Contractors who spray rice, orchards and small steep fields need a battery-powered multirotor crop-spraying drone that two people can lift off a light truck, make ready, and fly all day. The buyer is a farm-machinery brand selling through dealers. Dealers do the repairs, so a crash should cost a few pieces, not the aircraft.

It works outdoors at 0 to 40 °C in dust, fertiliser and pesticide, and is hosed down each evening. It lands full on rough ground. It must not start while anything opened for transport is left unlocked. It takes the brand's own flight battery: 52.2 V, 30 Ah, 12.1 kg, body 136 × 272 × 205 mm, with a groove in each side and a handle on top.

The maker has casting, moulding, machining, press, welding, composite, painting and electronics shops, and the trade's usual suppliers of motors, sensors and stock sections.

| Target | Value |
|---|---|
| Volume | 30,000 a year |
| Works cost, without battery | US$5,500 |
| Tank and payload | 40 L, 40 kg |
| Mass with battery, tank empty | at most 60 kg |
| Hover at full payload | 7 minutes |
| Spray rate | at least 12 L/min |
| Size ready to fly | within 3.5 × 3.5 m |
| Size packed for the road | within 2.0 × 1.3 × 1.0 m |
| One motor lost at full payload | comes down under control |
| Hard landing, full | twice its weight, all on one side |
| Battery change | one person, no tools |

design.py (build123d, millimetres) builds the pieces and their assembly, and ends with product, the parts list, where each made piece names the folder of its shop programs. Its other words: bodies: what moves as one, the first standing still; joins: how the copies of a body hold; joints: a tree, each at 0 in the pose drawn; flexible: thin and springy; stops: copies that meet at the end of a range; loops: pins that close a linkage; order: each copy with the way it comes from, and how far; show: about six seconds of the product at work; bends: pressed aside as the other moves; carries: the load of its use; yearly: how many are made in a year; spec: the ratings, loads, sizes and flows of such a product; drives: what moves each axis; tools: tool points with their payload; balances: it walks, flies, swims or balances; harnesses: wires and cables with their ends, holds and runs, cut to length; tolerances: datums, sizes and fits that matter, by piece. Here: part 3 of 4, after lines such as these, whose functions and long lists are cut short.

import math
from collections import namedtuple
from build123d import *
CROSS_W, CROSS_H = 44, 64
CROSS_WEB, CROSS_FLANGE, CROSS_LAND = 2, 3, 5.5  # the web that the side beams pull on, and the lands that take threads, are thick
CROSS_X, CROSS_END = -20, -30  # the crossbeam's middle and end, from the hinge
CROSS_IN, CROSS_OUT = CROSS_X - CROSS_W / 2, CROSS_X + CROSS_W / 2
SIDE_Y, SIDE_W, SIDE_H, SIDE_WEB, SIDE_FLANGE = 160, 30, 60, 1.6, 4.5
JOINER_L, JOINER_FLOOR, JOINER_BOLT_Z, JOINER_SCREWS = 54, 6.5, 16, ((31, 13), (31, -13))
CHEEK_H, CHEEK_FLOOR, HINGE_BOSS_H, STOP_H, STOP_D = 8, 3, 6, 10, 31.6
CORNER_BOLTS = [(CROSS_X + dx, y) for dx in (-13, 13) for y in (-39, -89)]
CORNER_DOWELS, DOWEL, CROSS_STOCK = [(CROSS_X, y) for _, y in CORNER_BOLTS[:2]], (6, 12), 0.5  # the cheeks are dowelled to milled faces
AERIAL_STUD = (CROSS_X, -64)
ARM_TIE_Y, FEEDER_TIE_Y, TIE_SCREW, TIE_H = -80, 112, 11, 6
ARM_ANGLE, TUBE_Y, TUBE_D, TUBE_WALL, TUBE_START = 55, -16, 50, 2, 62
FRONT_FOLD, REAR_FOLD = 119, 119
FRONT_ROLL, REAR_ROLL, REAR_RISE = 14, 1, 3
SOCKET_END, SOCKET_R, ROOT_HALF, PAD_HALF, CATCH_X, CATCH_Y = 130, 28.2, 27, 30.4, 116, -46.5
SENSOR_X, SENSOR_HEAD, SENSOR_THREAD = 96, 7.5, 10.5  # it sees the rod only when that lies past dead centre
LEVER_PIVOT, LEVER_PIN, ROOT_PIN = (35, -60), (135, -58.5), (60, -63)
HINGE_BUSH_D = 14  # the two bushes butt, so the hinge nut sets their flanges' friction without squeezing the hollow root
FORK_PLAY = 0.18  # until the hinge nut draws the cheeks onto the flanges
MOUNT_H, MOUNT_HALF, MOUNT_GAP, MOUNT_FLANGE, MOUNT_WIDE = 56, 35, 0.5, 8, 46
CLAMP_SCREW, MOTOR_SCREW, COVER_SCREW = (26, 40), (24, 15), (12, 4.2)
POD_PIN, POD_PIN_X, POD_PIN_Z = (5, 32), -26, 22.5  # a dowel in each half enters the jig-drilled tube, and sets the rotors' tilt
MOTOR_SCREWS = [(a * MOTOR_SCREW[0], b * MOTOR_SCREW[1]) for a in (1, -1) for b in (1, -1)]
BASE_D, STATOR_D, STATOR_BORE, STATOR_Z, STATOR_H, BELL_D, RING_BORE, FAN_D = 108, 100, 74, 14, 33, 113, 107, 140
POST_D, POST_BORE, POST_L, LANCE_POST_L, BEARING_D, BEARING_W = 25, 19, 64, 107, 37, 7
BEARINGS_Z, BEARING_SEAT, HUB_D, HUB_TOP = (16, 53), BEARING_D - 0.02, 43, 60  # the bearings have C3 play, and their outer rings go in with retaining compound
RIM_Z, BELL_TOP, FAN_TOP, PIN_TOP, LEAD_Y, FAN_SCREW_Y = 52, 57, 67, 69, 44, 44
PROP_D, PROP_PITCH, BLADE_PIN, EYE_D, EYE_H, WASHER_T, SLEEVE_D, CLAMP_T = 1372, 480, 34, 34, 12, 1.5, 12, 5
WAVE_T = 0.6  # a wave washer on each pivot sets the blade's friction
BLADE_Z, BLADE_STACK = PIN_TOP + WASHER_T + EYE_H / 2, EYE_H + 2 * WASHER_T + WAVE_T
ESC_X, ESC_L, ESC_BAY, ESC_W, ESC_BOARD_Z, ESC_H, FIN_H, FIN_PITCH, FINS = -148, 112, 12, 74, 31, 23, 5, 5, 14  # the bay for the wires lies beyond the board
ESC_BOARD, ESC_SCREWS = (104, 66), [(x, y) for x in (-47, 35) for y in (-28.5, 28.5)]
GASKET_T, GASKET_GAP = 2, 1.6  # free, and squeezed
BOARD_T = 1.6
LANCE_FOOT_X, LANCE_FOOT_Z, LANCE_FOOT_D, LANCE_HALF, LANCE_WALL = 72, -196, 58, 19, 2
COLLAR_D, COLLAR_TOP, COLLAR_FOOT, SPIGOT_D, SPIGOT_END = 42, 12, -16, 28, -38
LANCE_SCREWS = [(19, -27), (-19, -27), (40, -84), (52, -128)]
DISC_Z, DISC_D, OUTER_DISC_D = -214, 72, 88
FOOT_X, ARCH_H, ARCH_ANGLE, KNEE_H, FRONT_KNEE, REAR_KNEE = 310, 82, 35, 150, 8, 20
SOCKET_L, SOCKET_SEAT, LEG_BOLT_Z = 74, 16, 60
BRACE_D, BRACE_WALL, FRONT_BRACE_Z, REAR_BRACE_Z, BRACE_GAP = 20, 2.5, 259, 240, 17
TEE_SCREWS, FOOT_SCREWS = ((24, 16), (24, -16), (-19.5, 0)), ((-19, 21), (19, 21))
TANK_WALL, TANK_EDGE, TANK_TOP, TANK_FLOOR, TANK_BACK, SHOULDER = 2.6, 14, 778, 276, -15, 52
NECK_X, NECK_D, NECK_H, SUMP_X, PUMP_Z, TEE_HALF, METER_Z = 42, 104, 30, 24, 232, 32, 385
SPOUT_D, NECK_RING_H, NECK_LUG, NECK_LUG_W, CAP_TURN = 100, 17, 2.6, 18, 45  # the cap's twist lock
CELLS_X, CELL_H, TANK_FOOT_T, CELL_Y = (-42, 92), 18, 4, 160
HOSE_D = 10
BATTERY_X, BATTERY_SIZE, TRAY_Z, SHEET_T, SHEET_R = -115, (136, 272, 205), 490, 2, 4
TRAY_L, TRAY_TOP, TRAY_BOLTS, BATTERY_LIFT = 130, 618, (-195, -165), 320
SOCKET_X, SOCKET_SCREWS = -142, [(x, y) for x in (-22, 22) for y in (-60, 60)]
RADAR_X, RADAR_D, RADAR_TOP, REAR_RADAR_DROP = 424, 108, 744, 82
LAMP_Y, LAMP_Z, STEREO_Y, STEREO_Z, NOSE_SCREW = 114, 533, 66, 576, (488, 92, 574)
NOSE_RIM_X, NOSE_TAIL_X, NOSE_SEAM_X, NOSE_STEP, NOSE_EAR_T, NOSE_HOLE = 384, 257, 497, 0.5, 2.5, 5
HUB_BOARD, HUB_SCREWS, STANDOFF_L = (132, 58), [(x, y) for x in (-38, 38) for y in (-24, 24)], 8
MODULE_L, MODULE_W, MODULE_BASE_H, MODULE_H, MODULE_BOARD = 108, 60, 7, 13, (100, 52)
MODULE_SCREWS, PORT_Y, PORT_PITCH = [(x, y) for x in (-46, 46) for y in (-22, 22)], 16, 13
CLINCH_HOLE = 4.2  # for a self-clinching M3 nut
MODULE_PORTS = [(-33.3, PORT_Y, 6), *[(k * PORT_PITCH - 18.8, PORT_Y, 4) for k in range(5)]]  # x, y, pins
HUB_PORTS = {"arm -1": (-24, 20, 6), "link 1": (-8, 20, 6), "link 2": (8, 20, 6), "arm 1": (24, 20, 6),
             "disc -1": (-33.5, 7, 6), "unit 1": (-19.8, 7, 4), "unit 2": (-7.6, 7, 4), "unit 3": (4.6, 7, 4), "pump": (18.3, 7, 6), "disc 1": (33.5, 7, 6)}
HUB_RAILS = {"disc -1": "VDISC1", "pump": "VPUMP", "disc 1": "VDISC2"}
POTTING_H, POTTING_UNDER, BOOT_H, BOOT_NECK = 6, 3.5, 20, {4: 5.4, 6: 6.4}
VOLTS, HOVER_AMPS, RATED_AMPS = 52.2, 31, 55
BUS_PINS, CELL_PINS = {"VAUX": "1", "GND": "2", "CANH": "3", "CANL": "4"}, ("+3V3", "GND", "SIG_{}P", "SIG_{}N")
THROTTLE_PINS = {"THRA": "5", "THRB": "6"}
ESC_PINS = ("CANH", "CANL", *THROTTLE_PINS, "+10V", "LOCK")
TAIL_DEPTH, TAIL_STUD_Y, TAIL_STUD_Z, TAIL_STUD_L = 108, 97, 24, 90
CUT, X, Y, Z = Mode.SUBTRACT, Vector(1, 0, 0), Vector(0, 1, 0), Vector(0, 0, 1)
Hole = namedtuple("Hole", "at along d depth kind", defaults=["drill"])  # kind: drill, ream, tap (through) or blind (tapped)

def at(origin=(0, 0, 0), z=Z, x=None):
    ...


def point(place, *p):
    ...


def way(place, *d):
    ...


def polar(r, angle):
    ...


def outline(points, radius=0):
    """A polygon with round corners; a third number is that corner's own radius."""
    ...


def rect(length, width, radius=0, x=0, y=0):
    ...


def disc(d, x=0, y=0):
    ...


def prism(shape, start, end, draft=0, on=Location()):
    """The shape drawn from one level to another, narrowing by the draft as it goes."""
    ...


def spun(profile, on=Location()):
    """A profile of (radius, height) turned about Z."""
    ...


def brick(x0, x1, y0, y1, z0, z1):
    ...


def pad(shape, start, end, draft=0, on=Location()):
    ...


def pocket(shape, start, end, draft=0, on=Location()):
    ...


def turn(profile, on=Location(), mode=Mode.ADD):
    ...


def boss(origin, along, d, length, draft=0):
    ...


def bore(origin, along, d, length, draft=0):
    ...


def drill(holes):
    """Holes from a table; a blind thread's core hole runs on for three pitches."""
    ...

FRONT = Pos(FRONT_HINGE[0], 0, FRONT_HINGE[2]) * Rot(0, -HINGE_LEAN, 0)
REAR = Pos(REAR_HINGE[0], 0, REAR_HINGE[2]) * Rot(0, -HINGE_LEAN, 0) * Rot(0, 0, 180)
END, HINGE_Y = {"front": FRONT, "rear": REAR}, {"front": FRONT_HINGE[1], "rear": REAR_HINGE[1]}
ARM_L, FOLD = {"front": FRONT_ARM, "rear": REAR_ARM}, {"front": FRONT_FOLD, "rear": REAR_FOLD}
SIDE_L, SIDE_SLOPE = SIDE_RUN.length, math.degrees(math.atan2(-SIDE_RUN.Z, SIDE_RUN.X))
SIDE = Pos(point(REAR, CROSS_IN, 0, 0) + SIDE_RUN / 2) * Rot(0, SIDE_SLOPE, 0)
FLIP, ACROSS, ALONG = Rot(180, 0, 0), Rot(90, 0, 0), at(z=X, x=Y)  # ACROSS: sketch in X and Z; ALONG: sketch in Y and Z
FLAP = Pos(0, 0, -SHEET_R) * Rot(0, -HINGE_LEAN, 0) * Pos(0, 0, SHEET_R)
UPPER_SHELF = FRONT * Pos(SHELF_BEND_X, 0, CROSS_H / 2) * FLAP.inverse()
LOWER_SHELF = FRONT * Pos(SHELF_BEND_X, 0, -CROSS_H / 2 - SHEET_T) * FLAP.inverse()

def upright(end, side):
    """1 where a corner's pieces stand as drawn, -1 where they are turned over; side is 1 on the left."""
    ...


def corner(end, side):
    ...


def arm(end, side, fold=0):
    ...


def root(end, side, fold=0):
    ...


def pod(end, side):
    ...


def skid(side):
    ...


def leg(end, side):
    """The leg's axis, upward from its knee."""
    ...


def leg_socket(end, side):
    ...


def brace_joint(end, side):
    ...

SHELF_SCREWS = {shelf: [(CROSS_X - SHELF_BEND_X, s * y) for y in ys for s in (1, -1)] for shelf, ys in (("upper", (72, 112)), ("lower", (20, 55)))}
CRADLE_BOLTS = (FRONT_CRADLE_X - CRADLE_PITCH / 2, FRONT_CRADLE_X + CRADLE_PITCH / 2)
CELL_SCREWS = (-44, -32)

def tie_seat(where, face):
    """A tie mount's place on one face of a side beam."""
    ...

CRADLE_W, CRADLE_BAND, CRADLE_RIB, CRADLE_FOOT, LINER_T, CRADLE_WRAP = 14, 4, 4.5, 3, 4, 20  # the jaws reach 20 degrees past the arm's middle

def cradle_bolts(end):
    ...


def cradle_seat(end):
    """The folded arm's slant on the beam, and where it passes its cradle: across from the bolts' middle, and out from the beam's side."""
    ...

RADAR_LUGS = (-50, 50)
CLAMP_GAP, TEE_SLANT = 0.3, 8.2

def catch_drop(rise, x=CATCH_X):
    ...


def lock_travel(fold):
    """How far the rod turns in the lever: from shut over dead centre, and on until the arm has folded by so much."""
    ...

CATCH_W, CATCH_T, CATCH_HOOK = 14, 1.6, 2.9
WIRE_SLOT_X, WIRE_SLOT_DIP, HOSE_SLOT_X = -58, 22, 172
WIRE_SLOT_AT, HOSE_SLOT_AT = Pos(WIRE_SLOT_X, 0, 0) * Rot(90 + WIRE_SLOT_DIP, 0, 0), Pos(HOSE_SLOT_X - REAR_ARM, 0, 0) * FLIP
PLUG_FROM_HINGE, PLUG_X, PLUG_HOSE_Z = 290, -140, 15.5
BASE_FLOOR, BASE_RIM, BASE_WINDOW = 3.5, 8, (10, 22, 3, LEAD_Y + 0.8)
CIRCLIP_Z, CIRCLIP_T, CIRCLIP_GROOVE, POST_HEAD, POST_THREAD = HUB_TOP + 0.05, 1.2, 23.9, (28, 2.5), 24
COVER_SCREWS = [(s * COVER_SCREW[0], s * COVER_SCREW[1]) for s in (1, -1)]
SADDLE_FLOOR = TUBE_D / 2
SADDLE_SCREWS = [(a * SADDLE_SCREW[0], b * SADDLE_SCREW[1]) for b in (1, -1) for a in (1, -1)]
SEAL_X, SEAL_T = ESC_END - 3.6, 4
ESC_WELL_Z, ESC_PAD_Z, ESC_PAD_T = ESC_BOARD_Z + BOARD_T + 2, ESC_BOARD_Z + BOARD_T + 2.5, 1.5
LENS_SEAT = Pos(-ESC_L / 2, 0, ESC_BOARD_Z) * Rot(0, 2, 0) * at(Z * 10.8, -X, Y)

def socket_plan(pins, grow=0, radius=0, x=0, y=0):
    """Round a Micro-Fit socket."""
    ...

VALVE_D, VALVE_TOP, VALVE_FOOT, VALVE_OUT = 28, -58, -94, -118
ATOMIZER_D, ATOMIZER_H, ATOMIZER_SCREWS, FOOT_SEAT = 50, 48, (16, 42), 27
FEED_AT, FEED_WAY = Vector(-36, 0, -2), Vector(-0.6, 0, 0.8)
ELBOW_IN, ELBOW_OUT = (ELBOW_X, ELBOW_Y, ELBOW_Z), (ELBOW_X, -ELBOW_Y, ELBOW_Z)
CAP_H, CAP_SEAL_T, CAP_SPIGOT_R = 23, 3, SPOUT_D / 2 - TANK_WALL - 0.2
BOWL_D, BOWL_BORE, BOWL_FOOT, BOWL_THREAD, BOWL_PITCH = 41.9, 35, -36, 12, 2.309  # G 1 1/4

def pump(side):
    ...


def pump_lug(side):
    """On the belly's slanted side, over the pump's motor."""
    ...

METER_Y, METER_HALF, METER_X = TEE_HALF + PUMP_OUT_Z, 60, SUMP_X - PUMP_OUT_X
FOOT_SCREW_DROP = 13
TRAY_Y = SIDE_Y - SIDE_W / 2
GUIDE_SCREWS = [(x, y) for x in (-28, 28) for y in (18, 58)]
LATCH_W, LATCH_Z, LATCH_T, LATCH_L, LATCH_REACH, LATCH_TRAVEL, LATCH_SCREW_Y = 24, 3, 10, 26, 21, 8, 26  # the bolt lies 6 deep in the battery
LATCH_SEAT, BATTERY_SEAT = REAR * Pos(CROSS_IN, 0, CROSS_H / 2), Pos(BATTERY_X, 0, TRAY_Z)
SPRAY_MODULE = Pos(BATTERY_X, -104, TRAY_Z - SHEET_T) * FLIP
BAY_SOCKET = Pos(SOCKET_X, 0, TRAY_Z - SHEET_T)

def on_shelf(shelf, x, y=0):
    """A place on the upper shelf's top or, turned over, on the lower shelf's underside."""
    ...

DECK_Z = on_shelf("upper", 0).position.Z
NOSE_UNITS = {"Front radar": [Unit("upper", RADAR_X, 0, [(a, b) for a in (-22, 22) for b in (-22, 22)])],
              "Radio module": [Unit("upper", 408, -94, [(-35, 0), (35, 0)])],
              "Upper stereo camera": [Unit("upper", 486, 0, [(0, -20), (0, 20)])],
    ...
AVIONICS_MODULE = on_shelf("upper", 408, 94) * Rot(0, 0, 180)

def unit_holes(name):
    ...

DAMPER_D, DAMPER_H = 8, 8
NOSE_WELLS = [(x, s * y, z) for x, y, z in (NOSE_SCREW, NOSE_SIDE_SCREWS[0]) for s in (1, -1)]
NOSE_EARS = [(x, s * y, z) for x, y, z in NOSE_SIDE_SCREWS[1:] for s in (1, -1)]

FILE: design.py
def make_module_base():
    with BuildPart() as base:
        pad(rect(MODULE_L + 0.4, MODULE_W + 0.4, 5), 0, MODULE_BASE_H - GASKET_GAP, 1.5)
        pocket(rect(MODULE_L - 3.6, MODULE_W - 3.6, 3.2), MODULE_BASE_H, 1.8, 1.5)
        for x, y in MODULE_SCREWS:
            boss((x, y, 1), Z, 7.2, MODULE_BASE_H - 1, 1.5)
            bore((x, y, MODULE_BASE_H), -Z, 3.6, MODULE_BASE_H, 0.8)
    return base.part


def module_room():
    return prism(rect(MODULE_L - 3.2, MODULE_W - 3.2, 3.4), MODULE_BASE_H, MODULE_BASE_H + MODULE_H - 1.6, 3)


MODULE_WELL_Z = MODULE_BASE_H + BOARD_T + 3.4


def module_wells():
    return [spun([(0, MODULE_BASE_H), (1.65, MODULE_BASE_H), (2, MODULE_WELL_Z), (3, MODULE_WELL_Z), (3.5, 22), (0, 22)], Pos(x, y)) for x, y in MODULE_SCREWS]


def make_module_case():
    """The finned lid of the avionics and spray modules, with a window that each socket's boot fills."""
    top = MODULE_BASE_H + MODULE_H
    with BuildPart() as case:
        pad(rect(MODULE_L, MODULE_W, 5), MODULE_BASE_H, top, 2)
        chamfer(case.edges().group_by(Axis.Z)[-1], 0.8)
        add(module_room(), mode=CUT)
        with GridLocations(6, 0, 13, 1):
            pad(rect(2, 30, 0, 0, -11), top - 0.5, top + 7, 2)
        for x, y, pins in MODULE_PORTS:
            pocket(socket_plan(pins, 1.2, 1, x, y), top, top - 2, 2)
        for x, y in MODULE_SCREWS:
            boss((x, y, top - 1), -Z, 9.6, MODULE_H - 1 - BOARD_T, 3)
        add(module_wells(), mode=CUT)
    return case.part


def make_front_radar():
    r, top = RADAR_D / 2, RADAR_TOP - DECK_Z
    with BuildPart() as radar:
        turn([(0, 0), (40, 0), (40, 58), (r + 1, 68), (r + 1, 102), (r, 102), (r, 104), (r + 0.6, 104), (r - 1.5, top, 7), (0, top)])
        pad(rect(70, 110, 4, -74), 74, 80)
        drill(unit_holes("Front radar"))
    return radar.part


REAR_RADAR_HOLES = [Hole((0, y, REAR_RADAR_DROP - BRACE_D / 2), -Z, 5, 13, "tap") for y in RADAR_LUGS]


def make_rear_radar():
    r = RADAR_D / 2
    with BuildPart() as radar:
        turn([(0, -86), (r - 1.5, -86, 9), (r, 58), (r + 2, 58), (r + 2, 72), (38, 74), (36, 90), (0, 90)], at(z=Y))
        for x in range(-24, 25, 8):
            add(brick(x - 2, x + 2, 84, 91, -22, 22), mode=CUT)
        for y in RADAR_LUGS:
            pad(rect(24, 16, 3, 0, y), 40, REAR_RADAR_DROP - 4)
        bore((0, -100, REAR_RADAR_DROP), Y, BRACE_D, 200)
        drill(REAR_RADAR_HOLES)
    return radar.part


def make_radio_module():
    with BuildPart() as radio:
        pad(rect(96, 56, 6), 0, 18, 2)
        with GridLocations(6, 0, 13, 1):
            pad(rect(2, 46), 18, 26)
        drill(unit_holes("Radio module"))
    return radio.part


STEREO_X = NOSE_UNITS["Upper stereo camera"][0].x
STEREO_HOLES = unit_holes("Upper stereo camera") + [Hole((NOSE_SCREW[0] - STEREO_X, s * NOSE_SCREW[1], NOSE_SCREW[2] - DECK_Z), -X, 4, 9, "tap") for s in (1, -1)]


def make_upper_stereo_camera():
    high = STEREO_Z - DECK_Z
    with BuildPart() as camera:
        pad(rect(12, 56, 2), 0, high - 5)
        pad(rect(2 * NOSE_SCREW[1] + 16, 22, 8, 0, high - 1), -6, NOSE_SCREW[0] - STEREO_X, on=ALONG)
        for s in (1, -1):
            turn([(0, 0), (9, 0), (9, 34), (7, 34), (6.5, 32), (0, 34)], at((0, s * STEREO_Y, high), X))
        drill(STEREO_HOLES)
    return camera.part


def make_lower_stereo_camera():
    with BuildPart() as camera:
        pad(rect(14, 46, 2), 0, 32)
        pad(rect(26, 106, 10), 30, 52, 3)
        for s in (1, -1):
            turn([(0, 0), (8, 0), (8, 16), (6, 16), (5.5, 14.5), (0, 16)], at((2, s * 40, 42), (0.7, 0, 0.7)))
        drill(unit_holes("Lower stereo camera"))
    return camera.part


CAMERA_AXIS = (42, 0, 88)


def make_camera_gimbal():
    x, _, z = CAMERA_AXIS
    with BuildPart() as gimbal:
        pad(outline([(-14, 0), (14, 0), (18, 66), (-4, 72)], 3), -24, 24, on=ACROSS)
        for y0, y1 in ((-34, -17), (17, 24)):
            pad(outline([(-2, 56, 4), (20, 56, 4), (x + 18, z - 16, 15), (x + 18, z + 18, 16), (x - 14, z + 18, 15), (-2, 74, 4)]), y0, y1, on=ACROSS)
        bore((x, -22, z), Y, 8.1, 52)
        drill(unit_holes("Camera gimbal"))
    return gimbal.part


def make_camera_head():
    with BuildPart() as head:
        pad(rect(33.6, 30, 7), -14, 17, on=ALONG)
        turn([(0, 17), (11, 17), (11, 21), (9, 21), (8, 19), (0, 20.5)], ALONG)
        boss(Y * -21.8, Y, 8, 51.6)
    return head.part


def make_lamp(side):
    """Twin LED lamp whose face follows the nose."""
    face = at((52, 0, LAMP_Z - DECK_Z), (1, side * 0.36, 0), Y)
    with BuildPart() as lamp:
        pad(rect(54, 30, 11.5, 0, LAMP_Z - DECK_Z), -7, 70, on=ALONG)
        split(bisect_by=Plane(face), keep=Keep.BOTTOM)
        pad(rect(14, 34, 2, 0, -side * 4), 0, 10)
        for s in (1, -1):
            turn([(0, -2), (3, -2.5), (4, -6), (10, 0), (0, 0)], face * Pos(s * 13, 0, 0), CUT)
        drill(unit_holes("Left lamp" if side > 0 else "Right lamp"))
    return lamp.part


def make_rod_aerial():
    with BuildPart() as aerial:
        turn([(0, 0), (7, 0), (7, 30), (5, 36), (4.5, 124, 3), (0, 124)])
        drill(unit_holes("Rod aerial"))
    return aerial.part


def make_satellite_aerial():
    with BuildPart() as aerial:
        turn([(0, -7), (4, -7), (4, 0), (9, 0), (9, 8), (29, 8), (28, 36, 3), (20, 42), (18, 84, 4), (0, 84)])
    return aerial.part


# ---------------------------------------------------------------- Standard parts
def hexagon(across):
    return outline([polar(across / math.sqrt(3), 60 * k) for k in range(6)])


HEADS = {"ISO4762": {3: (5.5, 3, 2.5), 4: (7, 4, 3), 5: (8.5, 5, 4), 6: (10, 6, 5)}, "TAPPING": {2.9: (5.5, 2.4, 2), 3.5: (6.6, 2.9, 2.5)},
         "ISO7380": {3: (5.7, 1.65, 2), 4: (7.6, 2.2, 2.5), 5: (9.5, 2.75, 3), 8: (14, 4.4, 5)}}  # head across, high, key
NUTS = {5: (8, 4.7, 6.2), 6: (10, 5.2, 7), 10: (16, 8.4, 11.4)}  # across flats, hexagon, overall


def make_screw(standard, d, length):
    across, high, key = HEADS[standard][d]
    r = across / 2
    head = [(r, high - 0.4), (r - 0.4, high)] if standard == "ISO4762" else [(r, 0.2 * high), (0.85 * r, 0.6 * high), (0.5 * r, high)]
    with BuildPart() as screw:
        turn([(0, -length), (0.38 * d, -length), (d / 2, 0.12 * d - length), (d / 2, 0), (r, 0), *head, (0, high)])
        pocket(hexagon(key), 0.45 * high, high)
    return screw.part


def make_nut(d):
    across, high, overall = NUTS[d]
    with BuildPart() as nut:
        pad(hexagon(across), 0, high)
        boss(Z * high, Z, 0.94 * across, overall - high, 20)
        bore((0, 0, 0), Z, d, overall)
    return nut.part


def make_clinch_nut():
    with BuildPart() as nut:
        turn([(1.5, -0.9), (CLINCH_HOLE / 2, -0.9), (CLINCH_HOLE / 2, 0), (3.15, 0), (3.15, 1.5), (1.5, 1.5)])
    return nut.part


def make_hinge_bolt():
    with BuildPart() as bolt:
        pad(hexagon(16), 0, 6.4)
        boss((0, 0, 0), -Z, 10, 90)
        chamfer(bolt.edges().sort_by(Axis.Z)[0], 1)
    return bolt.part


def make_ring(inside, outside, height):
    with BuildPart() as ring:
        with BuildSketch():
            Circle(outside / 2)
            Circle(inside / 2, mode=CUT)
        extrude(amount=height)
    return ring.part


def make_hinge_bush():
    r, flange = HINGE_BUSH_D / 2 + 0.02, (CROSS_H - FORK_PLAY) / 2 - PAD_HALF
    with BuildPart() as bush:
        turn([(5.03, -PAD_HALF), (r - 0.3, -PAD_HALF), (r, 1 - PAD_HALF), (r, 0), (11, 0), (11, flange - 0.7), (10, flange), (5.5, flange), (5.03, flange - 0.5)])
    return bush.part


def make_dowel(d, length):
    with BuildPart() as dowel:
        boss((0, 0, 0), Z, d, length)
        chamfer(dowel.edges().filter_by(GeomType.CIRCLE), 0.4)
    return dowel.part


def make_pin(length):
    """The end that goes in last is knurled."""
    knurl = 6.08 / 2  # the mean of its crests and roots
    with BuildPart() as pin:
        turn([(0, 0), (2.5, 0), (3, 0.5), (3, length - 3), (knurl, length - 2.8), (knurl, length - 0.5), (2.5, length), (0, length)])
    return pin.part


def make_circlip():
    with BuildPart() as clip:
        pad(disc(29, -0.5).cut(disc(CIRCLIP_GROOVE), rect(10, 3, 0, 13)).face(), 0, CIRCLIP_T)
    return clip.part


def make_tie_mount():
    with BuildPart() as mount:
        pad(rect(12, 7), 0, TIE_H)
        pad(rect(12, 9, 2, TIE_SCREW - 1), 0, 2)
        pocket(rect(6, 8), 0, TIE_H - 2.5)
        bore((TIE_SCREW, 0, 0), Z, 4.3, 2)
    return mount.part


def make_standoff(d, across, length):
    with BuildPart() as standoff:
        pad(hexagon(across), 0, length)
        boss((0, 0, 0), -Z, d, 5)
        bore(Z * length, -Z, d, 2 * d)
    return standoff.part


# ---------------------------------------------------------------- Where each copy goes, and in which order
places, bodies, hardware, named = {}, {"frame": []}, {}, {}
order, joins, joints, loops, stops, drives, bends = [], [], [], [], [], [], []
SIDES = {1: "left", -1: "right"}
ROTOR_ANGLES = {("front", 1): (43, 135), ("front", -1): (27, 9), ("rear", 1): (173, 164), ("rear", -1): (177, 104)}  # upper, lower; from X


def copy(piece, place, body="frame"):
    places.setdefault(piece, []).append(place)
    name = f"{piece}-{len(places[piece])}"
    bodies.setdefault(body, []).append(name)
    return name


def step(steps, names, direction, travel):
    steps.append({"put": names, "from": list(direction), "travel": travel} if steps else {"put": names})


def put(steps, piece, place, body="frame", side=Z, travel=40):
    """One copy, which comes from the given side of its own frame."""
    name = copy(piece, place, body)
    step(steps, [name], way(place, side), travel)
    return name


def put_all(steps, piece, spots, body="frame", travel=20):
    """Like copies that come from one side."""
    names = [copy(piece, spot, body) for spot in spots]
    step(steps, names, way(spots[0], Z), travel)
    return names


def put_group(steps, name, inner, direction, travel):
    steps.append({"group": name, "steps": inner})
    steps.append({"put": ["@" + name], "from": list(direction), "travel": travel})


def screws(steps, standard, d, length, spots, body="frame", travel=0):
    """Like screws that are driven from one side."""
    size = f"{d}x{length}" if standard == "TAPPING" else f"M{d}x{length}"
    piece = {"ISO4762": f"Cap screw {size}, thread lock", "ISO7380": f"Button screw {size}, locking patch", "TAPPING": f"Tapping screw {size}"}[standard]
    hardware[piece] = {"bought": f"{standard} {size}", "finish": "stainless steel"}
    names = [copy(piece, spot, body) for spot in spots]
    step(steps, names, way(spots[0], Z), length + 8 + travel)
    return names


def hinge(name, on, place, axis=Z, **more):
    joints.append({"name": name, "type": "hinge", "on": on, "moves": name, "at": list(place.position), "axis": list(way(place, axis)), **more})
    return joints[-1]


def tie_mount(steps, use, side, seat):
    named["tie", use, side] = put(steps, "Tie mount", seat), seat
    screws(steps, *(("TAPPING", 3.5, 13) if use == "hose" else ("ISO7380", 4, 8)), [seat * Pos(TIE_SCREW, 0, 2)])


def lay_frame():
    put(order, "Front crossbeam", FRONT)
    for side in SIDES:
        beam, steps = SIDE * Pos(0, side * SIDE_Y, 0), []
        section = put(steps, "Side beam", beam)
        for angle in (0, 180):
            joiner = beam * Rot(0, angle, 0) * Pos(SIDE_L / 2, 0, 0) * Rot(0, -90, 0)
            joins.append([put(steps, "Beam joiner", joiner, side=-Z, travel=80), section, "glue"])
            for s in (1, -1):
                screws(steps, "ISO7380", 5, 8, [joiner * at((x, s * SIDE_W / 2, z), Y * s) for z, x in JOINER_SCREWS])
        sleeves = [copy("Beam sleeve", beam * at((x, -SIDE_W / 2, 0), Y)) for x in (*TRAY_BOLTS, *CRADLE_BOLTS)]
        step(steps, sleeves, Y, 40)
        joins.extend([sleeve, section, "glue"] for sleeve in sleeves)
        for use, where, face in (("scale", "rear", Z), ("hose", "rear", Y * side), ("tie 1", "middle", -Z), ("tie 2", "front", -Z)):
            tie_mount(steps, use, side, beam * tie_seat(where, face))
        put_group(order, f"{SIDES[side]} beam", steps, way(FRONT, -X), 40)
    put(order, "Rear crossbeam", REAR, side=X)
    tie_mount(order, "feeder", 1, FRONT * at((CROSS_X, FEEDER_TIE_Y, -CROSS_H / 2), -Z, (*polar(1, 155), 0)) * Pos(-TIE_SCREW, 0, 0))
    tie_mount(order, "feeder", -1, REAR * at((CROSS_X, 0, -CROSS_H / 2), -Z, -X) * Pos(-TIE_SCREW, 0, 0))
    for end in END:
        screws(order, "ISO4762", 6, 14, [END[end] * at((CROSS_IN + CROSS_LAND, s * SIDE_Y, t * JOINER_BOLT_Z), X) for s in SIDES for t in (1, -1)], travel=CROSS_W)
        for side in SIDES:
            tie_mount(order, end, side, corner(end, side) * at((CROSS_OUT, ARM_TIE_Y, 0), X, Y))
            for hand, piece in ((1, "Hinge cheek A"), (-1, "Hinge cheek B")):
                dowels = put_all(order, "Cheek dowel", [corner(end, side) * at((x, y, hand * (CROSS_H / 2 - CROSS_LAND)), Z * hand) for x, y in CORNER_DOWELS])
                joins.extend([dowel, f"{end.title()} crossbeam-1", "press"] for dowel in dowels)
                named["cheek", end, side, hand] = put(order, piece, corner(end, side) * at(Z * hand * CROSS_H / 2, Z * hand))


def lay_landing_gear():
    for side in SIDES:
        steps = []
        tube = named["skid", side] = put(steps, "Skid", skid(side))
        for end in END:
            socket = leg_socket(end, side)
            put(steps, f"Leg socket {end} {SIDES[side]}", socket, side=-Z, travel=70)
            screws(steps, "ISO4762", 5, 45, [socket * at((0, -side * 17.25, LEG_BOLT_Z), Y * -side)])
            put(steps, "Lock nut M5", socket * at((0, side * 17.25, LEG_BOLT_Z), Y * side), travel=15)
        for x in (FOOT_X, -FOOT_X):
            halves = [skid(side) * Pos(x, 0, 0) * Rot(0, 0, angle) * ACROSS for angle in (0, 180)]
            shoes = [put(steps, "Skid foot", half) for half in halves]
            joins.append([shoes[0], tube, "clamp"])
            for half in halves:
                screws(steps, "TAPPING", 3.5, 13, [half * Pos(FOOT_SCREWS[1][0], FOOT_SCREWS[1][1] + 2, CLAMP_GAP + 3)])
        put_group(order, f"{SIDES[side]} skid", steps, way(FRONT, -Z), 40)
        for end in END:
            up = upright(end, side)
            screws(order, "ISO4762", 6, 90, [corner(end, side) * at((x, y, up * (CROSS_H / 2 + CHEEK_H)), Z * up) for x, y in CORNER_BOLTS])
    for end in END:
        middle = Pos(brace_joint(end, 1).X, 0, brace_joint(end, 1).Z)
        brace = named["brace", end] = put(order, f"{end.title()} brace", middle, side=X)
        for side in SIDES:
            normal = (Y * -side).cross(leg(end, side).direction)
            tee = at(brace_joint(end, side), normal, Y * -side)
            for piece, half in (("Brace clamp A", tee), ("Brace clamp B", tee * FLIP)):
                clamp = put(order, piece, half)
                joins.extend([[clamp, named["skid", side], "clamp"], [clamp, brace, "clamp"]])
            screws(order, "TAPPING", 3.5, 13, [tee * Pos(x, y, CLAMP_GAP + 3) for x, y in TEE_SCREWS], travel=80)
    put(order, "Rear radar", middle * Pos(0, 0, -REAR_RADAR_DROP), side=-Z)
    screws(order, "ISO4762", 5, 30, [middle * Pos(0, y, BRACE_D / 2) for y in RADAR_LUGS])


def lay_motor(steps, name, base, fixed, long_post):
    inner = []
    foot = put(inner, "Motor base", base, fixed)
    post = put(inner, "Lance post" if long_post else "Motor post", base, fixed, -Z, 110)
    joins.append([put(inner, "Lead grommet", base * Rot(0, 0, -90), fixed, -Z, 15), foot, "glue"])
    stator = named["stator", name] = put(inner, "Stator", base, fixed, travel=110)
    rotor = []
    bell = put(rotor, "Motor bell", named["hub", name], name)
    ring = put(rotor, "Magnet ring", named["hub", name], name, -Z, 50)
    for z, s in zip(BEARINGS_Z, (-1, 1)):
        if s > 0:  # the press drives both inner rings onto the post through this spacer
            put(rotor, "Bearing spacer", base * Pos(0, 0, BEARINGS_Z[0] + BEARING_W), fixed)
        rings = [copy("Motor bearing inner ring", base * Pos(0, 0, z), fixed), copy("Motor bearing outer ring", base * Pos(0, 0, z), name)]
        step(rotor, rings, way(base, Z * s), 30)
        joins.extend([[rings[0], post, "press"], [rings[1], bell, "press"]])
    put_group(steps, name + " stator", inner, way(base, Z), 30)
    screws(steps, "ISO4762", 5, 14, [base * Pos(x, y, BASE_FLOOR) for x, y in MOTOR_SCREWS], fixed, travel=50)
    put_group(steps, name + " bell", rotor, way(base, Z), 110)
    clip = put(steps, "Circlip", base * Pos(0, 0, CIRCLIP_Z), fixed, travel=50)
    joins.extend([[post, foot, "press"], [stator, foot, "glue"], [ring, bell, "glue"], [clip, post, "snap"]])
    drives.append({"joint": name, "by": [stator, ring], "rated": 11, "peak": 15.3, "speed": 15000})  # 48 rpm/V on 52 V; 0.2 N m/A at 55 and 77 A


BLADE_SWING = {"upper": (-147, 121), "front": (-117, 136), "rear": (-117, 123)}  # of a clockwise blade, until it meets its fellow, the fan ring or the post


def lay_propeller(name, fixed, hand, upper):
    hub = named["hub", name]
    swing = BLADE_SWING["upper" if upper > 0 else name.split()[0]]
    hinge(name, fixed, hub, Z * hand * upper)
    put(order, "Fan ring", hub, name)
    screws(order, "ISO7380", 3, 6, [hub * Pos(0, s * FAN_SCREW_Y, BELL_TOP + 2.2) for s in (1, -1)], name)
    pins = [hub * Rot(0, 0, angle) * Pos(BLADE_PIN, 0, PIN_TOP) for angle in (0, 180)]
    for piece in ("Blade sleeve", "Blade washer"):
        put_all(order, piece, pins, name)
    eyes = [pin * Pos(0, 0, BLADE_Z - PIN_TOP) * Rot(0 if upper > 0 else 180, 0, 0) for pin in pins]
    blades, sense = [], "CCW" if hand > 0 else "CW"
    for k, eye in enumerate(eyes, 1):
        steps = []
        core, blade = (put(steps, f"{piece} {sense}", eye, f"{name} blade {k}") for piece in ("Blade core", "Blade"))
        joins.append([blade, core, "overmould"])
        put_group(order, f"{name} blade {k}", steps, way(hub, Z), 20)
        blades.append(blade)
    washers = put_all(order, "Blade washer", [pin * Pos(0, 0, WASHER_T + EYE_H) for pin in pins], name)
    put_all(order, "Blade wave washer", [pin * Pos(0, 0, BLADE_STACK - WAVE_T) for pin in pins], name)
    for k, (eye, washer, blade) in enumerate(zip(eyes, washers, blades), 1):
        hinge(f"{name} blade {k}", name, eye, range=sorted(-hand * a for a in swing), holds_by=[washer, blade])
    put(order, "Blade clamp", hub * Pos(0, 0, PIN_TOP + BLADE_STACK), name)
    screws(order, "ISO7380", 8, 35, [pin * Pos(0, 0, BLADE_STACK + CLAMP_T) for pin in pins], name)


def controller(end, side, upper):
    """The controller on the pod's -Y drives the upper motor; the other is the same, turned about the tube."""
    return pod(end, side) * Rot(0 if upper > 0 else 180, 0, 0) * at(X * ESC_X, -Y, X)

def lay_arm(end, side):
    name, up, steps = f"{end} {SIDES[side]} arm", upright(end, side), []
    pivot, fitting, centre = arm(end, side), root(end, side), pod(end, side)
    rise = REAR_RISE * up * (end == "rear")
    socket = put(steps, "Front arm root" if end == "front" else f"Rear arm root {SIDES[side]}", fitting, name)
    bushes = [put(steps, "Hinge bush", pivot * at(Z * s * PAD_HALF, Z * s), name) for s in (1, -1)]
    tube = put(steps, f"Arm tube {end} {SIDES[side]}", centre, name, X, 80)
    for key, x in (("root", PLUG_FROM_HINGE - ARM_L[end]), ("pod", PLUG_X)):
        plug = put(steps, "Cable plug", centre * Pos(x, 0, 0), name, X, MOUNT_HALF + 10 - x)
        named["plug", key, end, side] = plug, x
        joins.append([plug, tube, "press"])
    for piece, slot in [("Wire grommet", WIRE_SLOT_AT), ("Wire grommet", WIRE_SLOT_AT * FLIP)] + [("Hose grommet", HOSE_SLOT_AT)] * (end == "rear"):
        joins.append([put(steps, piece, centre * slot, name, travel=20), tube, "snap"])
    seat = fitting * at((SENSOR_X, CATCH_Y, catch_drop(rise, SENSOR_X)), -Y)
    named["sensor", end, side] = put(steps, "Lock sensor", seat, name), seat
    seat = fitting * at((CATCH_X, CATCH_Y, catch_drop(rise)), -Y, way(Rot(0, rise, 0), X) * up)
    catch = put(steps, "Lever catch", seat, name)
    screws(steps, "ISO7380", 5, 8, [seat * Pos(0, 0, CATCH_T)], name, travel=30)
    joins.extend([[tube, socket, "glue"], *[[bush, socket, "press"] for bush in bushes]])
    halves = {1: centre, -1: centre * FLIP}
    for upper, half in halves.items():
        clamps = put(steps, "Motor mount", half, name), put(steps, "Controller saddle", controller(end, side, upper), name)
        joins.append([put(steps, "Pod dowel", half * Pos(POD_PIN_X, 0, POD_PIN_Z), name), clamps[0], "press"])
    joins.extend([clamp, tube, "clamp"] for clamp in clamps)
    for upper, half in halves.items():
        screws(steps, "ISO4762", 5, 16, [half * Pos(s * CLAMP_SCREW[0], CLAMP_SCREW[1], MOUNT_FLANGE) for s in (1, -1)], name, travel=40)
        screws(steps, "TAPPING", 3.5, 38, [controller(end, side, upper) * Pos(x, y, SADDLE_FLOOR + 1.8) for x, y in SADDLE_SCREWS[:2]], name)
    if end == "rear":
        named["elbow", side] = put(steps, "Hose elbow", centre, name, X, 70)
        joins.append([named["elbow", side], tube, "press"])
    for (upper, half), angle in zip(halves.items(), ROTOR_ANGLES[end, side]):
        rotor, base = rotor_name(end, side, upper), half * Pos(0, 0, MOUNT_H)
        named["hub", rotor] = at(base.position, way(base, Z), (*polar(1, angle), 0))
        lay_motor(steps, rotor, base, name, end == "rear" and upper < 0)
        named["board", rotor] = put(steps, "Controller board", controller(end, side, upper) * Pos(0, 0, ESC_BOARD_Z), name)
        gasket = put(steps, "Controller gasket", controller(end, side, upper) * Pos(ESC_BAY / 2, 0, ESC_BOARD_Z - GASKET_GAP), name)
        joins.append([put(steps, "Wire seal", controller(end, side, upper) * Pos(SEAL_X, 0, ESC_BOARD_Z) * ALONG, name, Y), gasket, "glue"])
    put_group(order, name, steps, way(pivot, 1, 0.3, 0).normalized(), 120)
    top = CROSS_H / 2 + HINGE_BOSS_H
    put(order, "Hinge bolt", pivot * at(Z * up * top, Z * up), travel=100)
    put(order, "Hinge nut", pivot * at(Z * -up * top, Z * -up), travel=20)

    lever, rod = f"{end} {SIDES[side]} lock lever", f"{end} {SIDES[side]} lock rod"
    put(order, "Lock rod", pivot * at((*ROOT_PIN, 0), Z, Vector(LEVER_PIN) - Vector(ROOT_PIN)), rod, -Y)
    joins.append([put(order, "Root pin", pivot * Pos(*ROOT_PIN, -10), name, travel=25), socket, "press"])
    grip = put(order, "Lock lever", pivot, lever, -Y)
    joins.append([put(order, "Lever pin", pivot * Pos(*LEVER_PIN, -13), lever, travel=30), grip, "press"])
    seat = CROSS_H / 2 - STOP_H + 3.5
    screws(order, "ISO4762", 6, 60, [pivot * at((*LEVER_PIVOT, up * seat), Z * up)], travel=15)
    named["locked", end, side] = put(order, "Lock nut M6", pivot * at((*LEVER_PIVOT, -up * seat), Z * -up), travel=25)
    # A hand frees the lever from its catch and lifts it over dead centre; lever and rod then go on opening as the arm folds, and so give its range.
    hinge(name, "frame", pivot)
    hinge(lever, "frame", pivot * Pos(*LEVER_PIVOT))
    named["fold", end, side] = hinge(rod, lever, pivot * Pos(*LEVER_PIN), range=[lock_travel(FOLD[end]), 0], holds_by=[bushes[0], named["cheek", end, side, 1]])
    loops.append({"between": [rod, name], "at": list(point(pivot, *ROOT_PIN)), "axis": list(way(pivot, Z))})
    stops.append({"joint": name, "at": 0, "between": [socket, named["cheek", end, side, -up]]})
    bends.extend([[catch, grip], [named["liner", end, side], tube if end == "front" else socket]])


def rotor_name(end, side, upper):
    return f"{end} {SIDES[side]} {'upper' if upper > 0 else 'lower'} rotor"


def close_pod(end, side):
    name = f"{end} {SIDES[side]} arm"
    for upper in (1, -1):
        seat, steps, rotor = controller(end, side, upper), [], rotor_name(end, side, upper)
        case = put(steps, "Controller case", seat, name)
        joins.append([put(steps, "Thermal pad", seat, name, -Z), case, "glue"])
        joins.append([put(steps, "Lamp lens", seat * LENS_SEAT, name), case, "glue"])
        put_group(order, rotor + " controller case", steps, way(seat, Z), 30)
        screws(order, "TAPPING", 2.9, 9.5, [seat * Pos(x, y, ESC_WELL_Z) for x, y in ESC_SCREWS], name, travel=15)
    for half in (pod(end, side), pod(end, side) * FLIP):
        put(order, "Pod cover", half, name, Y, 90)
        screws(order, "ISO7380", 4, 8, [half * at((x, MOUNT_WIDE + 2, z), Y) for x, z in COVER_SCREWS], name, travel=30)


def lay_propellers(end, side):
    for upper in (1, -1):
        lay_propeller(rotor_name(end, side, upper), f"{end} {SIDES[side]} arm", -upright(end, side) * upper, upper)
    named["fold", end, side]["after"] = parked("front", side) | parked("rear", side) | ({f"front {SIDES[side]} lock rod": lock_travel(FRONT_FOLD)} if end == "rear" else {})


LANCE_SWING = 25  # the lances point forward, and this much inward


def lance(side):
    centre = pod("rear", side)
    return at(point(centre, 0, 0, -MOUNT_H - LANCE_POST_L), way(centre, Z), (*polar(1, -side * LANCE_SWING), 0))


def lay_lance(side):
    top, body, name = lance(side), f"rear {SIDES[side]} arm", f"{SIDES[side]} atomizer"
    foot = top * Pos(LANCE_FOOT_X, 0, LANCE_FOOT_Z)
    collar = put(order, "Lance collar", top, body, -Z)
    joins.append([put(order, "Collar grommet", top * Pos(0, 0, SPIGOT_END), body, -Z, 10), collar, "glue"])
    first = put(order, "Lance shell left", top * ACROSS, body, -Z)
    valve = named["valve", side] = put(order, "Spray valve", top, body, -Y)
    motor = [copy("Atomizer motor", foot, body), copy("Atomizer rotor", foot, name)]
    step(order, motor, way(top, -Y), 70)
    named["atomizer", side] = motor[0]
    named["lance", side] = first, collar, valve, motor[0]
    hinge(name, body, foot)
    drives.append({"joint": name, "by": motor, "rated": 0.2, "peak": 0.3, "speed": 84000})  # 290 W at the shaft: 4 L/min at 14000 rpm, 6 at 10000, 8 at 7500


def close_lance(side):
    top, body, name = lance(side), f"rear {SIDES[side]} arm", f"{SIDES[side]} atomizer"
    first, *held = named["lance", side]
    second = put(order, "Lance shell right", top * ACROSS, body)
    screws(order, "TAPPING", 3.5, 13, [top * ACROSS * Pos(x, y, CLAMP_GAP + 3) for x, y in LANCE_SCREWS], body, travel=15)
    for s in (1, -1):
        screws(order, "ISO7380", 3, 6, [top * at((LANCE_FOOT_X, s * FOOT_SEAT, LANCE_FOOT_Z + z), Y * s) for z in ATOMIZER_SCREWS], body)
    joins.extend([shell, part, "clamp"] for shell in (first, second) for part in held)
    for piece in ("Atomizer disc", "Atomizer outer disc"):
        put(order, piece, top * Pos(LANCE_FOOT_X, 0, DISC_Z), name, -Z)
    screws(order, "ISO7380", 4, 8, [top * at((LANCE_FOOT_X, 0, DISC_Z - 8), -Z)], name)


def lay_module(steps, place, board, sheet, damped=False):
    nuts = [copy("Clinch nut", place * at((x, y, -SHEET_T), -Z)) for x, y in MODULE_SCREWS]
    step(steps, nuts, way(place, -Z), 10)
    joins.extend([nut, sheet, "press"] for nut in nuts)  # clinched
    if damped:
        put_all(steps, "Damper", [place * Pos(x, y) for x, y in MODULE_SCREWS])
        place = place * Pos(0, 0, DAMPER_H)
    named[board] = place * Pos(0, 0, MODULE_BASE_H)
    put(steps, "Module base", place)
    put(steps, board, place * Pos(0, 0, MODULE_BASE_H))
    put(steps, "Module gasket", place * Pos(0, 0, MODULE_BASE_H - GASKET_GAP))
    named[board, "case"] = put(steps, "Module case", place)
    screws(steps, "ISO4762", 3, 16, [place * Pos(x, y, MODULE_WELL_Z) for x, y in MODULE_SCREWS])


def hub_board(end):
    return END[end] * at(X * (CROSS_OUT + STANDOFF_L), X, Y)


def lay_distribution():
    for end in END:
        for x, y in HUB_SCREWS:
            put(order, "Board standoff", hub_board(end) * Pos(x, y, -STANDOFF_L))
        steps = []
        named["hub board", end] = put(steps, "Distribution board", hub_board(end))
        named["potting", end] = copy("Potting", hub_board(end))
        steps.append({"put": [named["potting", end]], "in_place": "poured"})
        joins.append([named["potting", end], named["hub board", end], "glue"])
        put_group(order, end + " hub", steps, way(hub_board(end), Z), 40)
        screws(order, "ISO7380", 3, 6, [hub_board(end) * Pos(x, y, BOARD_T) for x, y in HUB_SCREWS])


def lay_sensors():
    for shelf, place, s in (("upper", UPPER_SHELF, 1), ("lower", LOWER_SHELF, -1)):
        steps = []
        plate = put(steps, f"{shelf.title()} shelf", place)
        if shelf == "upper":
            lay_module(steps, AVIONICS_MODULE, "Avionics board", plate, damped=True)
        for piece, units in NOSE_UNITS.items():
            for u in (u for u in units if u.shelf == shelf):
                seat = on_shelf(shelf, u.x, u.y)
                names = [copy(piece, seat)]
                if piece == "Camera gimbal":
                    names.append(copy("Camera head", seat * Pos(CAMERA_AXIS), "camera tilt"))
                    hinge("camera tilt", "frame", seat * Pos(CAMERA_AXIS), Y, range=[-90, 30])
                    drives.append({"joint": "camera tilt", "by": names, "rated": 0.03, "peak": 0.08, "speed": 90})
                step(steps, names, way(seat, X if piece == "Upper stereo camera" else Z), 40)
                screws(steps, "ISO7380", 4, 8, [seat * at((x, y, -SHEET_T), -Z) for x, y in u.screws])
        put_group(order, shelf + " shelf", steps, way(FRONT, Z * s), 40)
        screws(order, "ISO7380", 5, 8, [place * FLAP * at((x, y, SHEET_T * (s > 0)), Z * s) for x, y in SHELF_SCREWS[shelf]])
    for side in SIDES:
        up = upright("rear", side)
        named["aerial", side] = put(order, "Satellite aerial", corner("rear", side) * at((*AERIAL_STUD, up * (CROSS_H / 2 + CHEEK_H)), Z * up))


def lay_battery_bay():
    steps = []
    lay_module(steps, SPRAY_MODULE, "Spray board", put(steps, "Battery tray", Location()))
    put(steps, "Battery socket", BAY_SOCKET, side=-Z)
    screws(steps, "ISO7380", 4, 8, [BAY_SOCKET * Pos(x, y, SHEET_T) for x, y in SOCKET_SCREWS])
    for side in SIDES:
        wall = BATTERY_SEAT * at(Y * side * (TRAY_Y - SHEET_T), Y * -side, X * side)
        put(steps, "Battery guide", wall)
        screws(steps, "TAPPING", 3.5, 9.5, [wall * at((x, y, -SHEET_T), -Z) for x, y in GUIDE_SCREWS])
    put_group(order, "battery bay", steps, -Z, 80)
    for side in SIDES:
        for end in END:
            slant, up, _ = cradle_seat(end)
            bolts = [SIDE * at((x, side * (SIDE_Y + SIDE_W / 2), 0), Y * side) for x in cradle_bolts(end)]
            seat = at((bolts[0].position + bolts[1].position) / 2, Y * side, way(SIDE * Rot(0, -slant, 0), X) * -side * math.copysign(1, up))
            cradle = put(order, f"{end.title()} arm cradle", seat)
            screws(order, "ISO7380", 5, 45, [bolt * at(Z * -(SIDE_W + SHEET_T * (end == "rear")), -Z) for bolt in bolts])
            put_all(order, "Lock nut M5", [bolt * Pos(0, 0, CRADLE_FOOT) for bolt in bolts])
            named["liner", end, side] = put(order, f"{end.title()} cradle liner", seat, side=X, travel=20)
            joins.append([named["liner", end, side], cradle, "glue"])
        for x in CELLS_X:
            cell = SIDE * Pos(x, side * CELL_Y, SIDE_H / 2)
            named["cell", x, side] = put(order, "Load cell", cell)
            screws(order, "ISO7380", 4, 20, [cell * Pos(dx, 0, 13) for dx in CELL_SCREWS])


def lay_tank():
    steps = []
    tank = put(steps, "Tank", Location())
    tee = put(steps, "Sump tee", Pos(SUMP_X, 0, PUMP_Z), side=-Z)
    joins.append([tee, tank, "weld"])
    neck = put(steps, "Neck ring", Pos(NECK_X, 0, TANK_TOP + NECK_H - NECK_RING_H))
    joins.append([neck, tank, "weld"])
    feet = {side: [SIDE * at((x, side * (CELL_Y + 12), SHOULDER), Y * side, X * -side) for x in CELLS_X] for side in SIDES}
    ears = [at((TANK_BACK, side * METER_HALF, METER_Z), Y * side, Z * side) for side in SIDES]
    for piece, seats in (("Tank saddle", feet[1] + feet[-1]), ("Tank lug", ears + [pump_lug(side) for side in SIDES])):
        joins.extend([put(steps, piece, seat, side=-Y), tank, "weld"] for seat in seats)
    strainer, *_ = [put(steps, piece, Pos(SUMP_X, 0, PUMP_Z + BOWL_FOOT - GASKET_GAP), side=-Z, travel=90) for piece in ("Strainer", "Drain seal", "Drain cap")]
    joins.append([strainer, tee, "press"])
    put(steps, "Flow meter", Pos(METER_X, 0, METER_Z), side=-X)
    for ear in ears:
        screws(steps, "ISO7380", 5, 12, [ear * Pos(0, -FOOT_SCREW_DROP, 4)])
    for side in SIDES:
        name, inner = f"{SIDES[side]} pump", []
        unit = [copy(f"Pump housing {SIDES[side]}", pump(side)), copy("Pump impeller", pump(side), name)]
        step(inner, unit, Y * side, 30)
        put(inner, "Pump seal", pump(side), side=-Z)
        put_group(steps, name, inner, Y * side, 40)
        screws(steps, "ISO7380", 5, 12, [pump_lug(side) * Pos(0, -FOOT_SCREW_DROP, 4)])
        hinge(name, "frame", pump(side))
        drives.append({"joint": name, "by": unit, "rated": 0.12, "peak": 0.25, "speed": 48000})
    put_group(order, "tank", steps, Z, 520)
    for side in SIDES:
        screws(order, "ISO7380", 5, 12, [foot * Pos(0, -FOOT_SCREW_DROP, 4) for foot in feet[side]])
    lid, steps = Pos(NECK_X, 0, TANK_TOP + NECK_H + CAP_SEAL_T), []
    cap = put(steps, "Tank cap", lid)
    joins.append([put(steps, "Cap vent", lid), cap, "snap"])
    joins.append([put(steps, "Cap seal", lid * Pos(0, 0, -CAP_SEAL_T), side=-Z), cap, "press"])
    joins.append([cap, neck, "snap"])  # a twist lock with detents
    put_group(order, "cap", steps, Z, 40)
    order[-1]["turn"] = {"at": list(lid.position), "axis": list(Z), "angle": CAP_TURN}


SPARE_PORTS = ("disc -1", "unit 1", "pump", "disc 1")  # on the front board


def lay_boots():
    ports = [(hub_board(end), port, end == "front" and key in SPARE_PORTS, named["potting", end]) for end in END for key, port in HUB_PORTS.items()]
    ports += [(named[board], port, False, named[board, "case"]) for board in ("Avionics board", "Spray board") for port in MODULE_PORTS]
    boots = [copy(f"{'Socket cap' if spare else 'Plug boot'} {pins} way", board * Pos(x, y, BOARD_T + POTTING_H)) for board, (x, y, pins), spare, _ in ports]
    order.append({"put": boots, "in_place": "threaded"})
    joins.extend([boot, seat, "glue"] for boot, (*_, seat) in zip(boots, ports))


def close_body():
    put(order, "Nose cover", Location(), side=X, travel=320)
    screws(order, "ISO7380", 4, 8, [at(X * NOSE_EAR_T + spot, X) for spot in NOSE_WELLS + NOSE_EARS], travel=70)
    tail = REAR * Pos(CROSS_OUT, 0, 0)
    for side in SIDES:
        put(order, "Tail standoff", tail * at((0, side * TAIL_STUD_Y, TAIL_STUD_Z), X))
    put(order, "Tail cover", tail, side=X, travel=120)
    screws(order, "ISO7380", 4, 8, [tail * at((TAIL_STUD_L + 2, s * TAIL_STUD_Y, TAIL_STUD_Z), X) for s in SIDES], travel=20)
    latch = [copy("Battery latch", LATCH_SEAT), copy("Latch bolt", LATCH_SEAT, "battery latch")]
    step(order, latch, way(LATCH_SEAT, Z), 40)
    screws(order, "ISO7380", 5, 8, [LATCH_SEAT * Pos(CROSS_W / 2, s * LATCH_SCREW_Y, 2.5) for s in SIDES])
    battery = put(order, "Battery", BATTERY_SEAT, "battery", travel=BATTERY_LIFT)
    order[-1]["aside"] = {latch[1]: list(way(LATCH_SEAT, X) * LATCH_TRAVEL)}
    hinge("battery latch", "frame", LATCH_SEAT * Pos(LATCH_L / 2, 0, LATCH_Z + LATCH_T / 2), X, type="slide", range=[0, LATCH_TRAVEL], holds_by=latch)
    hinge("battery", "frame", BATTERY_SEAT, type="slide", range=[0, BATTERY_LIFT], comes_out=True, holds_by="hand", after={"battery latch": LATCH_TRAVEL})
    stops.extend([{"joint": "battery", "at": 0, "between": [battery, "Battery tray-1"]}, *[{"joint": "battery latch", "at": end, "between": latch} for end in (0, LATCH_TRAVEL)]])


def parked(end, side):
    """Rotor and blade angles that lay all four blades of a pod back along its arm."""
    pose = {}
    for upper in (1, -1):
        name, axis = rotor_name(end, side, upper), way(pod(end, side), Z)
        span, across = way(named["hub", name], X), way(pod(end, side) * Rot(0, 0, upright(end, side) * PARK_SPLAY[end, upper]), Y)
        angle = math.degrees(math.atan2(span.cross(across).dot(axis), span.dot(across)))
        pose |= {name: round(angle * -upright(end, side) * upper), f"{name} blade 1": 90, f"{name} blade 2": -90}
    return pose


PARK_SPLAY = {("front", 1): 16, ("front", -1): 12, ("rear", 1): 6, ("rear", -1): 52}
CORNERS = [(end, side) for end in END for side in SIDES]
lay_frame()
lay_landing_gear()
lay_battery_bay()
lay_distribution()
for each in CORNERS:
    lay_arm(*each)
lay_sensors()
lay_tank()
for each in CORNERS:
    lay_propellers(*each)
for each in SIDES:
    lay_lance(each)
for each in CORNERS:
    close_pod(*each)
for each in SIDES:
    close_lance(each)
lay_boots()
close_body()


# ---------------------------------------------------------------- Wiring
# BAT, 52.2 V from the battery, whose BMS is switch, fuse and stop: 250 A in loaded hover; the flight controller reads pack and current sensor by CAN, and keeps to 345 A.
#   Two 25 mm2 pairs, potted into the distribution boards, are bolted to the battery socket. An AWG10 pair feeds each speed controller (31 A in hover, 43 A at the pack's limit),
#   and three AWG8 leads each motor (39 A in hover, 55 A rated, 77 A peak), all on screw terminals.
# Throttle and stop go to the speed controllers on an RS-485 pair of their own (THRA, THRB, 250 kbit/s), with CAN (500 kbit/s, drops under 1.5 m) as the second way.
#   The remote stops the motors over the radio. Each upper controller reads its arm's lock sensor, and an open lock bars the start.
# Fused 52.2 V rails leave each distribution board, with CAN:
# VAUX (3 A fuse, 1.2 A): lamps, rear radar, satellite aerials and the avionics module, and on from that to front radar, cameras and radio.
# VDISC1, VDISC2 (8 A fuses, 6.9 A): one atomizer each. VPUMP (6.3 A fuse, 4 A): the spray module, and on from that to the pumps and the flow meter.
# +3V3 from the spray board excites the load cells (13 mA); each atomizer's driver switches its valve.
harnesses = []
WIRED_AFTER = named["atomizer", -1]


def harness(name, ends, runs, holds=None, after=WIRED_AFTER, **conductors):
    """Each run is given as ends, holds and points; its free lengths come from the cutting list."""
    lengths, stations = iter(CUT_LENGTHS.get(name, ())), {**ends, **(holds or {})}
    laid = []
    for run in runs:
        via = run["via"] if isinstance(run, dict) else run
        via = [v for item in via[:-1] for v in ([item, next(lengths, 0)] if isinstance(item, str) and item in stations else [list(item)])] + via[-1:]
        laid.append({**run, "via": via} if isinstance(run, dict) else via)
    harnesses.append({"name": name, "after": after, "ends": ends, "holds": holds or {}, "runs": laid, **conductors})


def power_pins(rail):
    return rail, "GND", "CANH", "CANL", rail, "GND"


def socket_on(board, number, **more):
    return {"board": board, "ref": f"J{number}", **more}


def hub_port(end, key):
    return socket_on(named["hub board", end], 6 + list(HUB_PORTS).index(key), keyed="labelled; the six-way power sockets have a coding key")


def lead(unit, place, spot, out, by="lead", **more):
    return {"on": unit, "by": by, "at": list(point(place, *spot)), "out": list(way(place, out)), **more}


def hold(place, spot, along, **how):
    return {**how, "at": list(point(place, *spot)), "along": list(way(place, along))}


def tied(use, side, across, heading=X):
    mount, seat = named["tie", use, side]
    return hold(seat, (0, 0, TIE_H + across / 2 + 0.3), heading, tie=mount)


def plugged(key, end, side, z=0):
    plug, x = named["plug", key, end, side]
    return hold(pod(end, side), (x, 0, z), X, by=plug)


def path(place, *spots):
    return [point(place, *spot) for spot in spots]


COLOURS = dict(zip(BUS_PINS | THROTTLE_PINS, ("red", "black", "yellow", "green", "white", "blue")))


def bus_cable(start, end, amps, nets=tuple(BUS_PINS), rail=None):
    """0.25 mm2 behind the 3 A fuse, 0.5 on a rail with a 6.3 A one."""
    pins = BUS_PINS | THROTTLE_PINS
    return {"kind": f"{len(nets)}x{0.5 if rail else 0.25} twisted-pair cable", "d": 4.8 if rail else 3.8 if len(nets) < 5 else 4.4, "from": start, "to": end,
            "cores": [[rail if rail and net == "VAUX" else net, pins[net], pins[net], COLOURS[net], amps if net in ("VAUX", "GND") else 0.05] for net in nets]}


def link(name, start, end, via, amps, holds=None, nets=tuple(BUS_PINS), after=WIRED_AFTER, rail=None):
    harness(name, {"a": start, "b": end}, [["a", *via, "b"]], holds, after, cables=[bus_cable("a", "b", amps, nets, rail)])


def hose(name, start, end, via=(), holds=None):
    harness(name, {"a": start, "b": end}, [["a", *via, "b"]], holds, cables=[{"kind": "white PU hose", "d": HOSE_D, "from": "a", "to": "b"}])


TERMINAL = {"amps": 85, "mm2": 13}  # the controllers' screw terminals


def wire_arm(end, side):
    up, centre, fitting, hub = upright(end, side), pod(end, side), root(end, side), hub_board(end)
    sensor, seat = named["sensor", end, side]
    ends, cables = {"can": hub_port(end, f"arm {up}"), "lock": lead(sensor, seat, (0, 0, -SENSOR_THREAD), -Z, fitted_in_place=True)}, []
    wires = [[net, f"upper can.{ESC_PINS.index(net) + 1}", f"lock.{k}", f"AWG28 {colour} PTFE", 0.004] for k, net, colour in ((1, "+10V", "brown"), (2, "LOCK", "blue"))]
    holds = {"body": tied(end, side, 15), "root": plugged("root", end, side), "pod": plugged("pod", end, side)}
    runs = [["can", *path(hub, (up * 36, 20, 48), (up * 80, 6, 38)), "body"],
            {"via": ["body", *path(fitting, (-15, -32, 0), (30, -26, 0), (90, TUBE_Y, 0)), "root"], "cover": "spiral"},
            {"via": ["root", "pod"], "cover": "braid"}, ["lock", point(fitting, 140, TUBE_Y - 16, 0), "root"]]
    for upper, key in ((1, "upper"), (-1, "lower")):
        rotor, half = rotor_name(end, side, upper), centre * Rot(0 if upper > 0 else 180, 0, 0)
        board, out = named["board", rotor], list(way(half, X))
        ends |= {key: socket_on(named["hub board", end], 2 + 2 * (up < 0) + (upper < 0), keyed="either feeds either"), key + " power": socket_on(board, 1, out=out, **TERMINAL), key + " can": socket_on(board, 3, fitted_in_place=True, keyed="each reaches only its own controller")}
        runs += [[key, "body"], ["pod", *path(half, (-80, -4, -2), (-56, -20, -8), (-72, -39, -9.5)), key + " power"],
                 ["pod", *path(half, (-86, -4, -14), (-60, -18, -16), (-72, -35, -26)), key + " can"]]
        wires += [["BAT", key + ".2", key + " power.1", "AWG10 red silicone", HOVER_AMPS], ["GND", key + ".1", key + " power.2", "AWG10 black silicone", HOVER_AMPS]]
        cables.append({"kind": "4x0.08 screened twisted-pair cable", "d": 2.8, "from": "can", "to": key + " can",
                       "cores": [[net, (BUS_PINS | THROTTLE_PINS)[net], str(k), COLOURS[net], 0.05] for k, net in enumerate(ESC_PINS[:4], 1)]})
        harness(rotor.capitalize() + " leads", {"a": socket_on(board, 2, out=out, **TERMINAL), "b": lead(named["stator", rotor], half, (0, -BASE_WINDOW[3], MOUNT_H + STATOR_Z - 3.5), -Z, row=list(way(half, -X)), pitch=6.4)},
                [["a", *path(half, (-70, -39, 16), (-22, -44, 24), (0, -LEAD_Y, 50)), "b"]],
                wires=[[net, f"a.{k}", f"b.{k}", "AWG8 black silicone", RATED_AMPS] for k, net in enumerate("UVW", 1)])
    if end == "rear":
        top, motor = lance(side), named["atomizer", side]
        foot = top * Pos(LANCE_FOOT_X, 0, LANCE_FOOT_Z)
        ends |= {"spray": hub_port(end, f"disc {up}"), "lance": lead(motor, foot, (0, 0, ATOMIZER_H), Z, "Nano-Fit 6", row=list(way(foot, Y)))}
        runs += [["spray", *path(hub, (up * 46, 6, 50), (up * 88, 0, 40)), "body"],
                 ["pod", *path(centre, (-70, 0, -15), (-30, 0, -8), (-6, 0, -30), (-6, 0, -100), (-6, 0, -190)), *path(top, (22, 0, -54), (52, 0, -86), (70, 0, -125)), "lance"]]
        rail = HUB_RAILS[f"disc {up}"]
        cables.append({"kind": "6x0.34 twisted-pair cable", "d": 5, "from": "spray", "to": "lance",
                       "cores": [[net, str(k), str(k), colour, 0.05 if "CAN" in net else 3.45] for k, (net, colour) in enumerate(zip(power_pins(rail), COLOURS.values()), 1)]})
        name, valve, elbow = SIDES[side].title(), named["valve", side], named["elbow", side]
        harness(name + " valve leads", {"a": lead(valve, top, (24, 0, -87), -Z), "b": lead(motor, foot, (-12, 6, ATOMIZER_H), Z)}, [["a", *path(top, (36, 4, -104), (60, 6, -120)), "b"]],
                wires=[["VALVE", "a.1", "b.1", "AWG24 red", 0.1], ["GND", "a.2", "b.2", "AWG24 black", 0.1]])
        hose(name + " pump hose", lead(f"Pump housing {SIDES[side]}-1", Pos(METER_X, side * METER_Y, PUMP_Z), (0, 0, 34), Z, "fitting"),
             lead("Flow meter-1", Pos(METER_X, side * METER_Y, METER_Z), (0, 0, -38), -Z, "fitting"))
        hose(name + " arm hose", lead("Flow meter-1", Pos(METER_X, side * METER_Y, METER_Z), (0, 0, 38), Z, "fitting"), lead(elbow, centre, ELBOW_IN, -X, "fitting"),
             [(-32, side * 70, 468), (-18, side * 150, 478), (-6, side * 188, 528), "beam", *path(fitting, (20, TUBE_Y, -72 * up), (115, TUBE_Y, -44 * up), (HOSE_SLOT_X, TUBE_Y, -24 * up), (225, TUBE_Y + 15, 0)),
              "root", "pod"], {"beam": tied("hose", side, HOSE_D, -X), **{key: plugged(key, end, side, PLUG_HOSE_Z) for key in ("root", "pod")}})
        hose(name + " post hose", lead(elbow, centre, ELBOW_OUT, -X, "fitting"), lead(valve, top, (0, 0, VALVE_TOP + 12), Z, "fitting"), path(centre, (14, -5, -3), (3, 0, -34), (3, 0, -120)))
        hose(name + " lance hose", lead(valve, top, (0, 0, VALVE_OUT), -Z, "fitting"), lead(motor, foot, FEED_AT + FEED_WAY * 18, FEED_WAY, "fitting"))
    harness(f"{end.title()} {SIDES[side]} arm harness", ends, runs, holds, WIRED_AFTER if end == "rear" else named["locked", end, side], wires=wires, cables=cables)
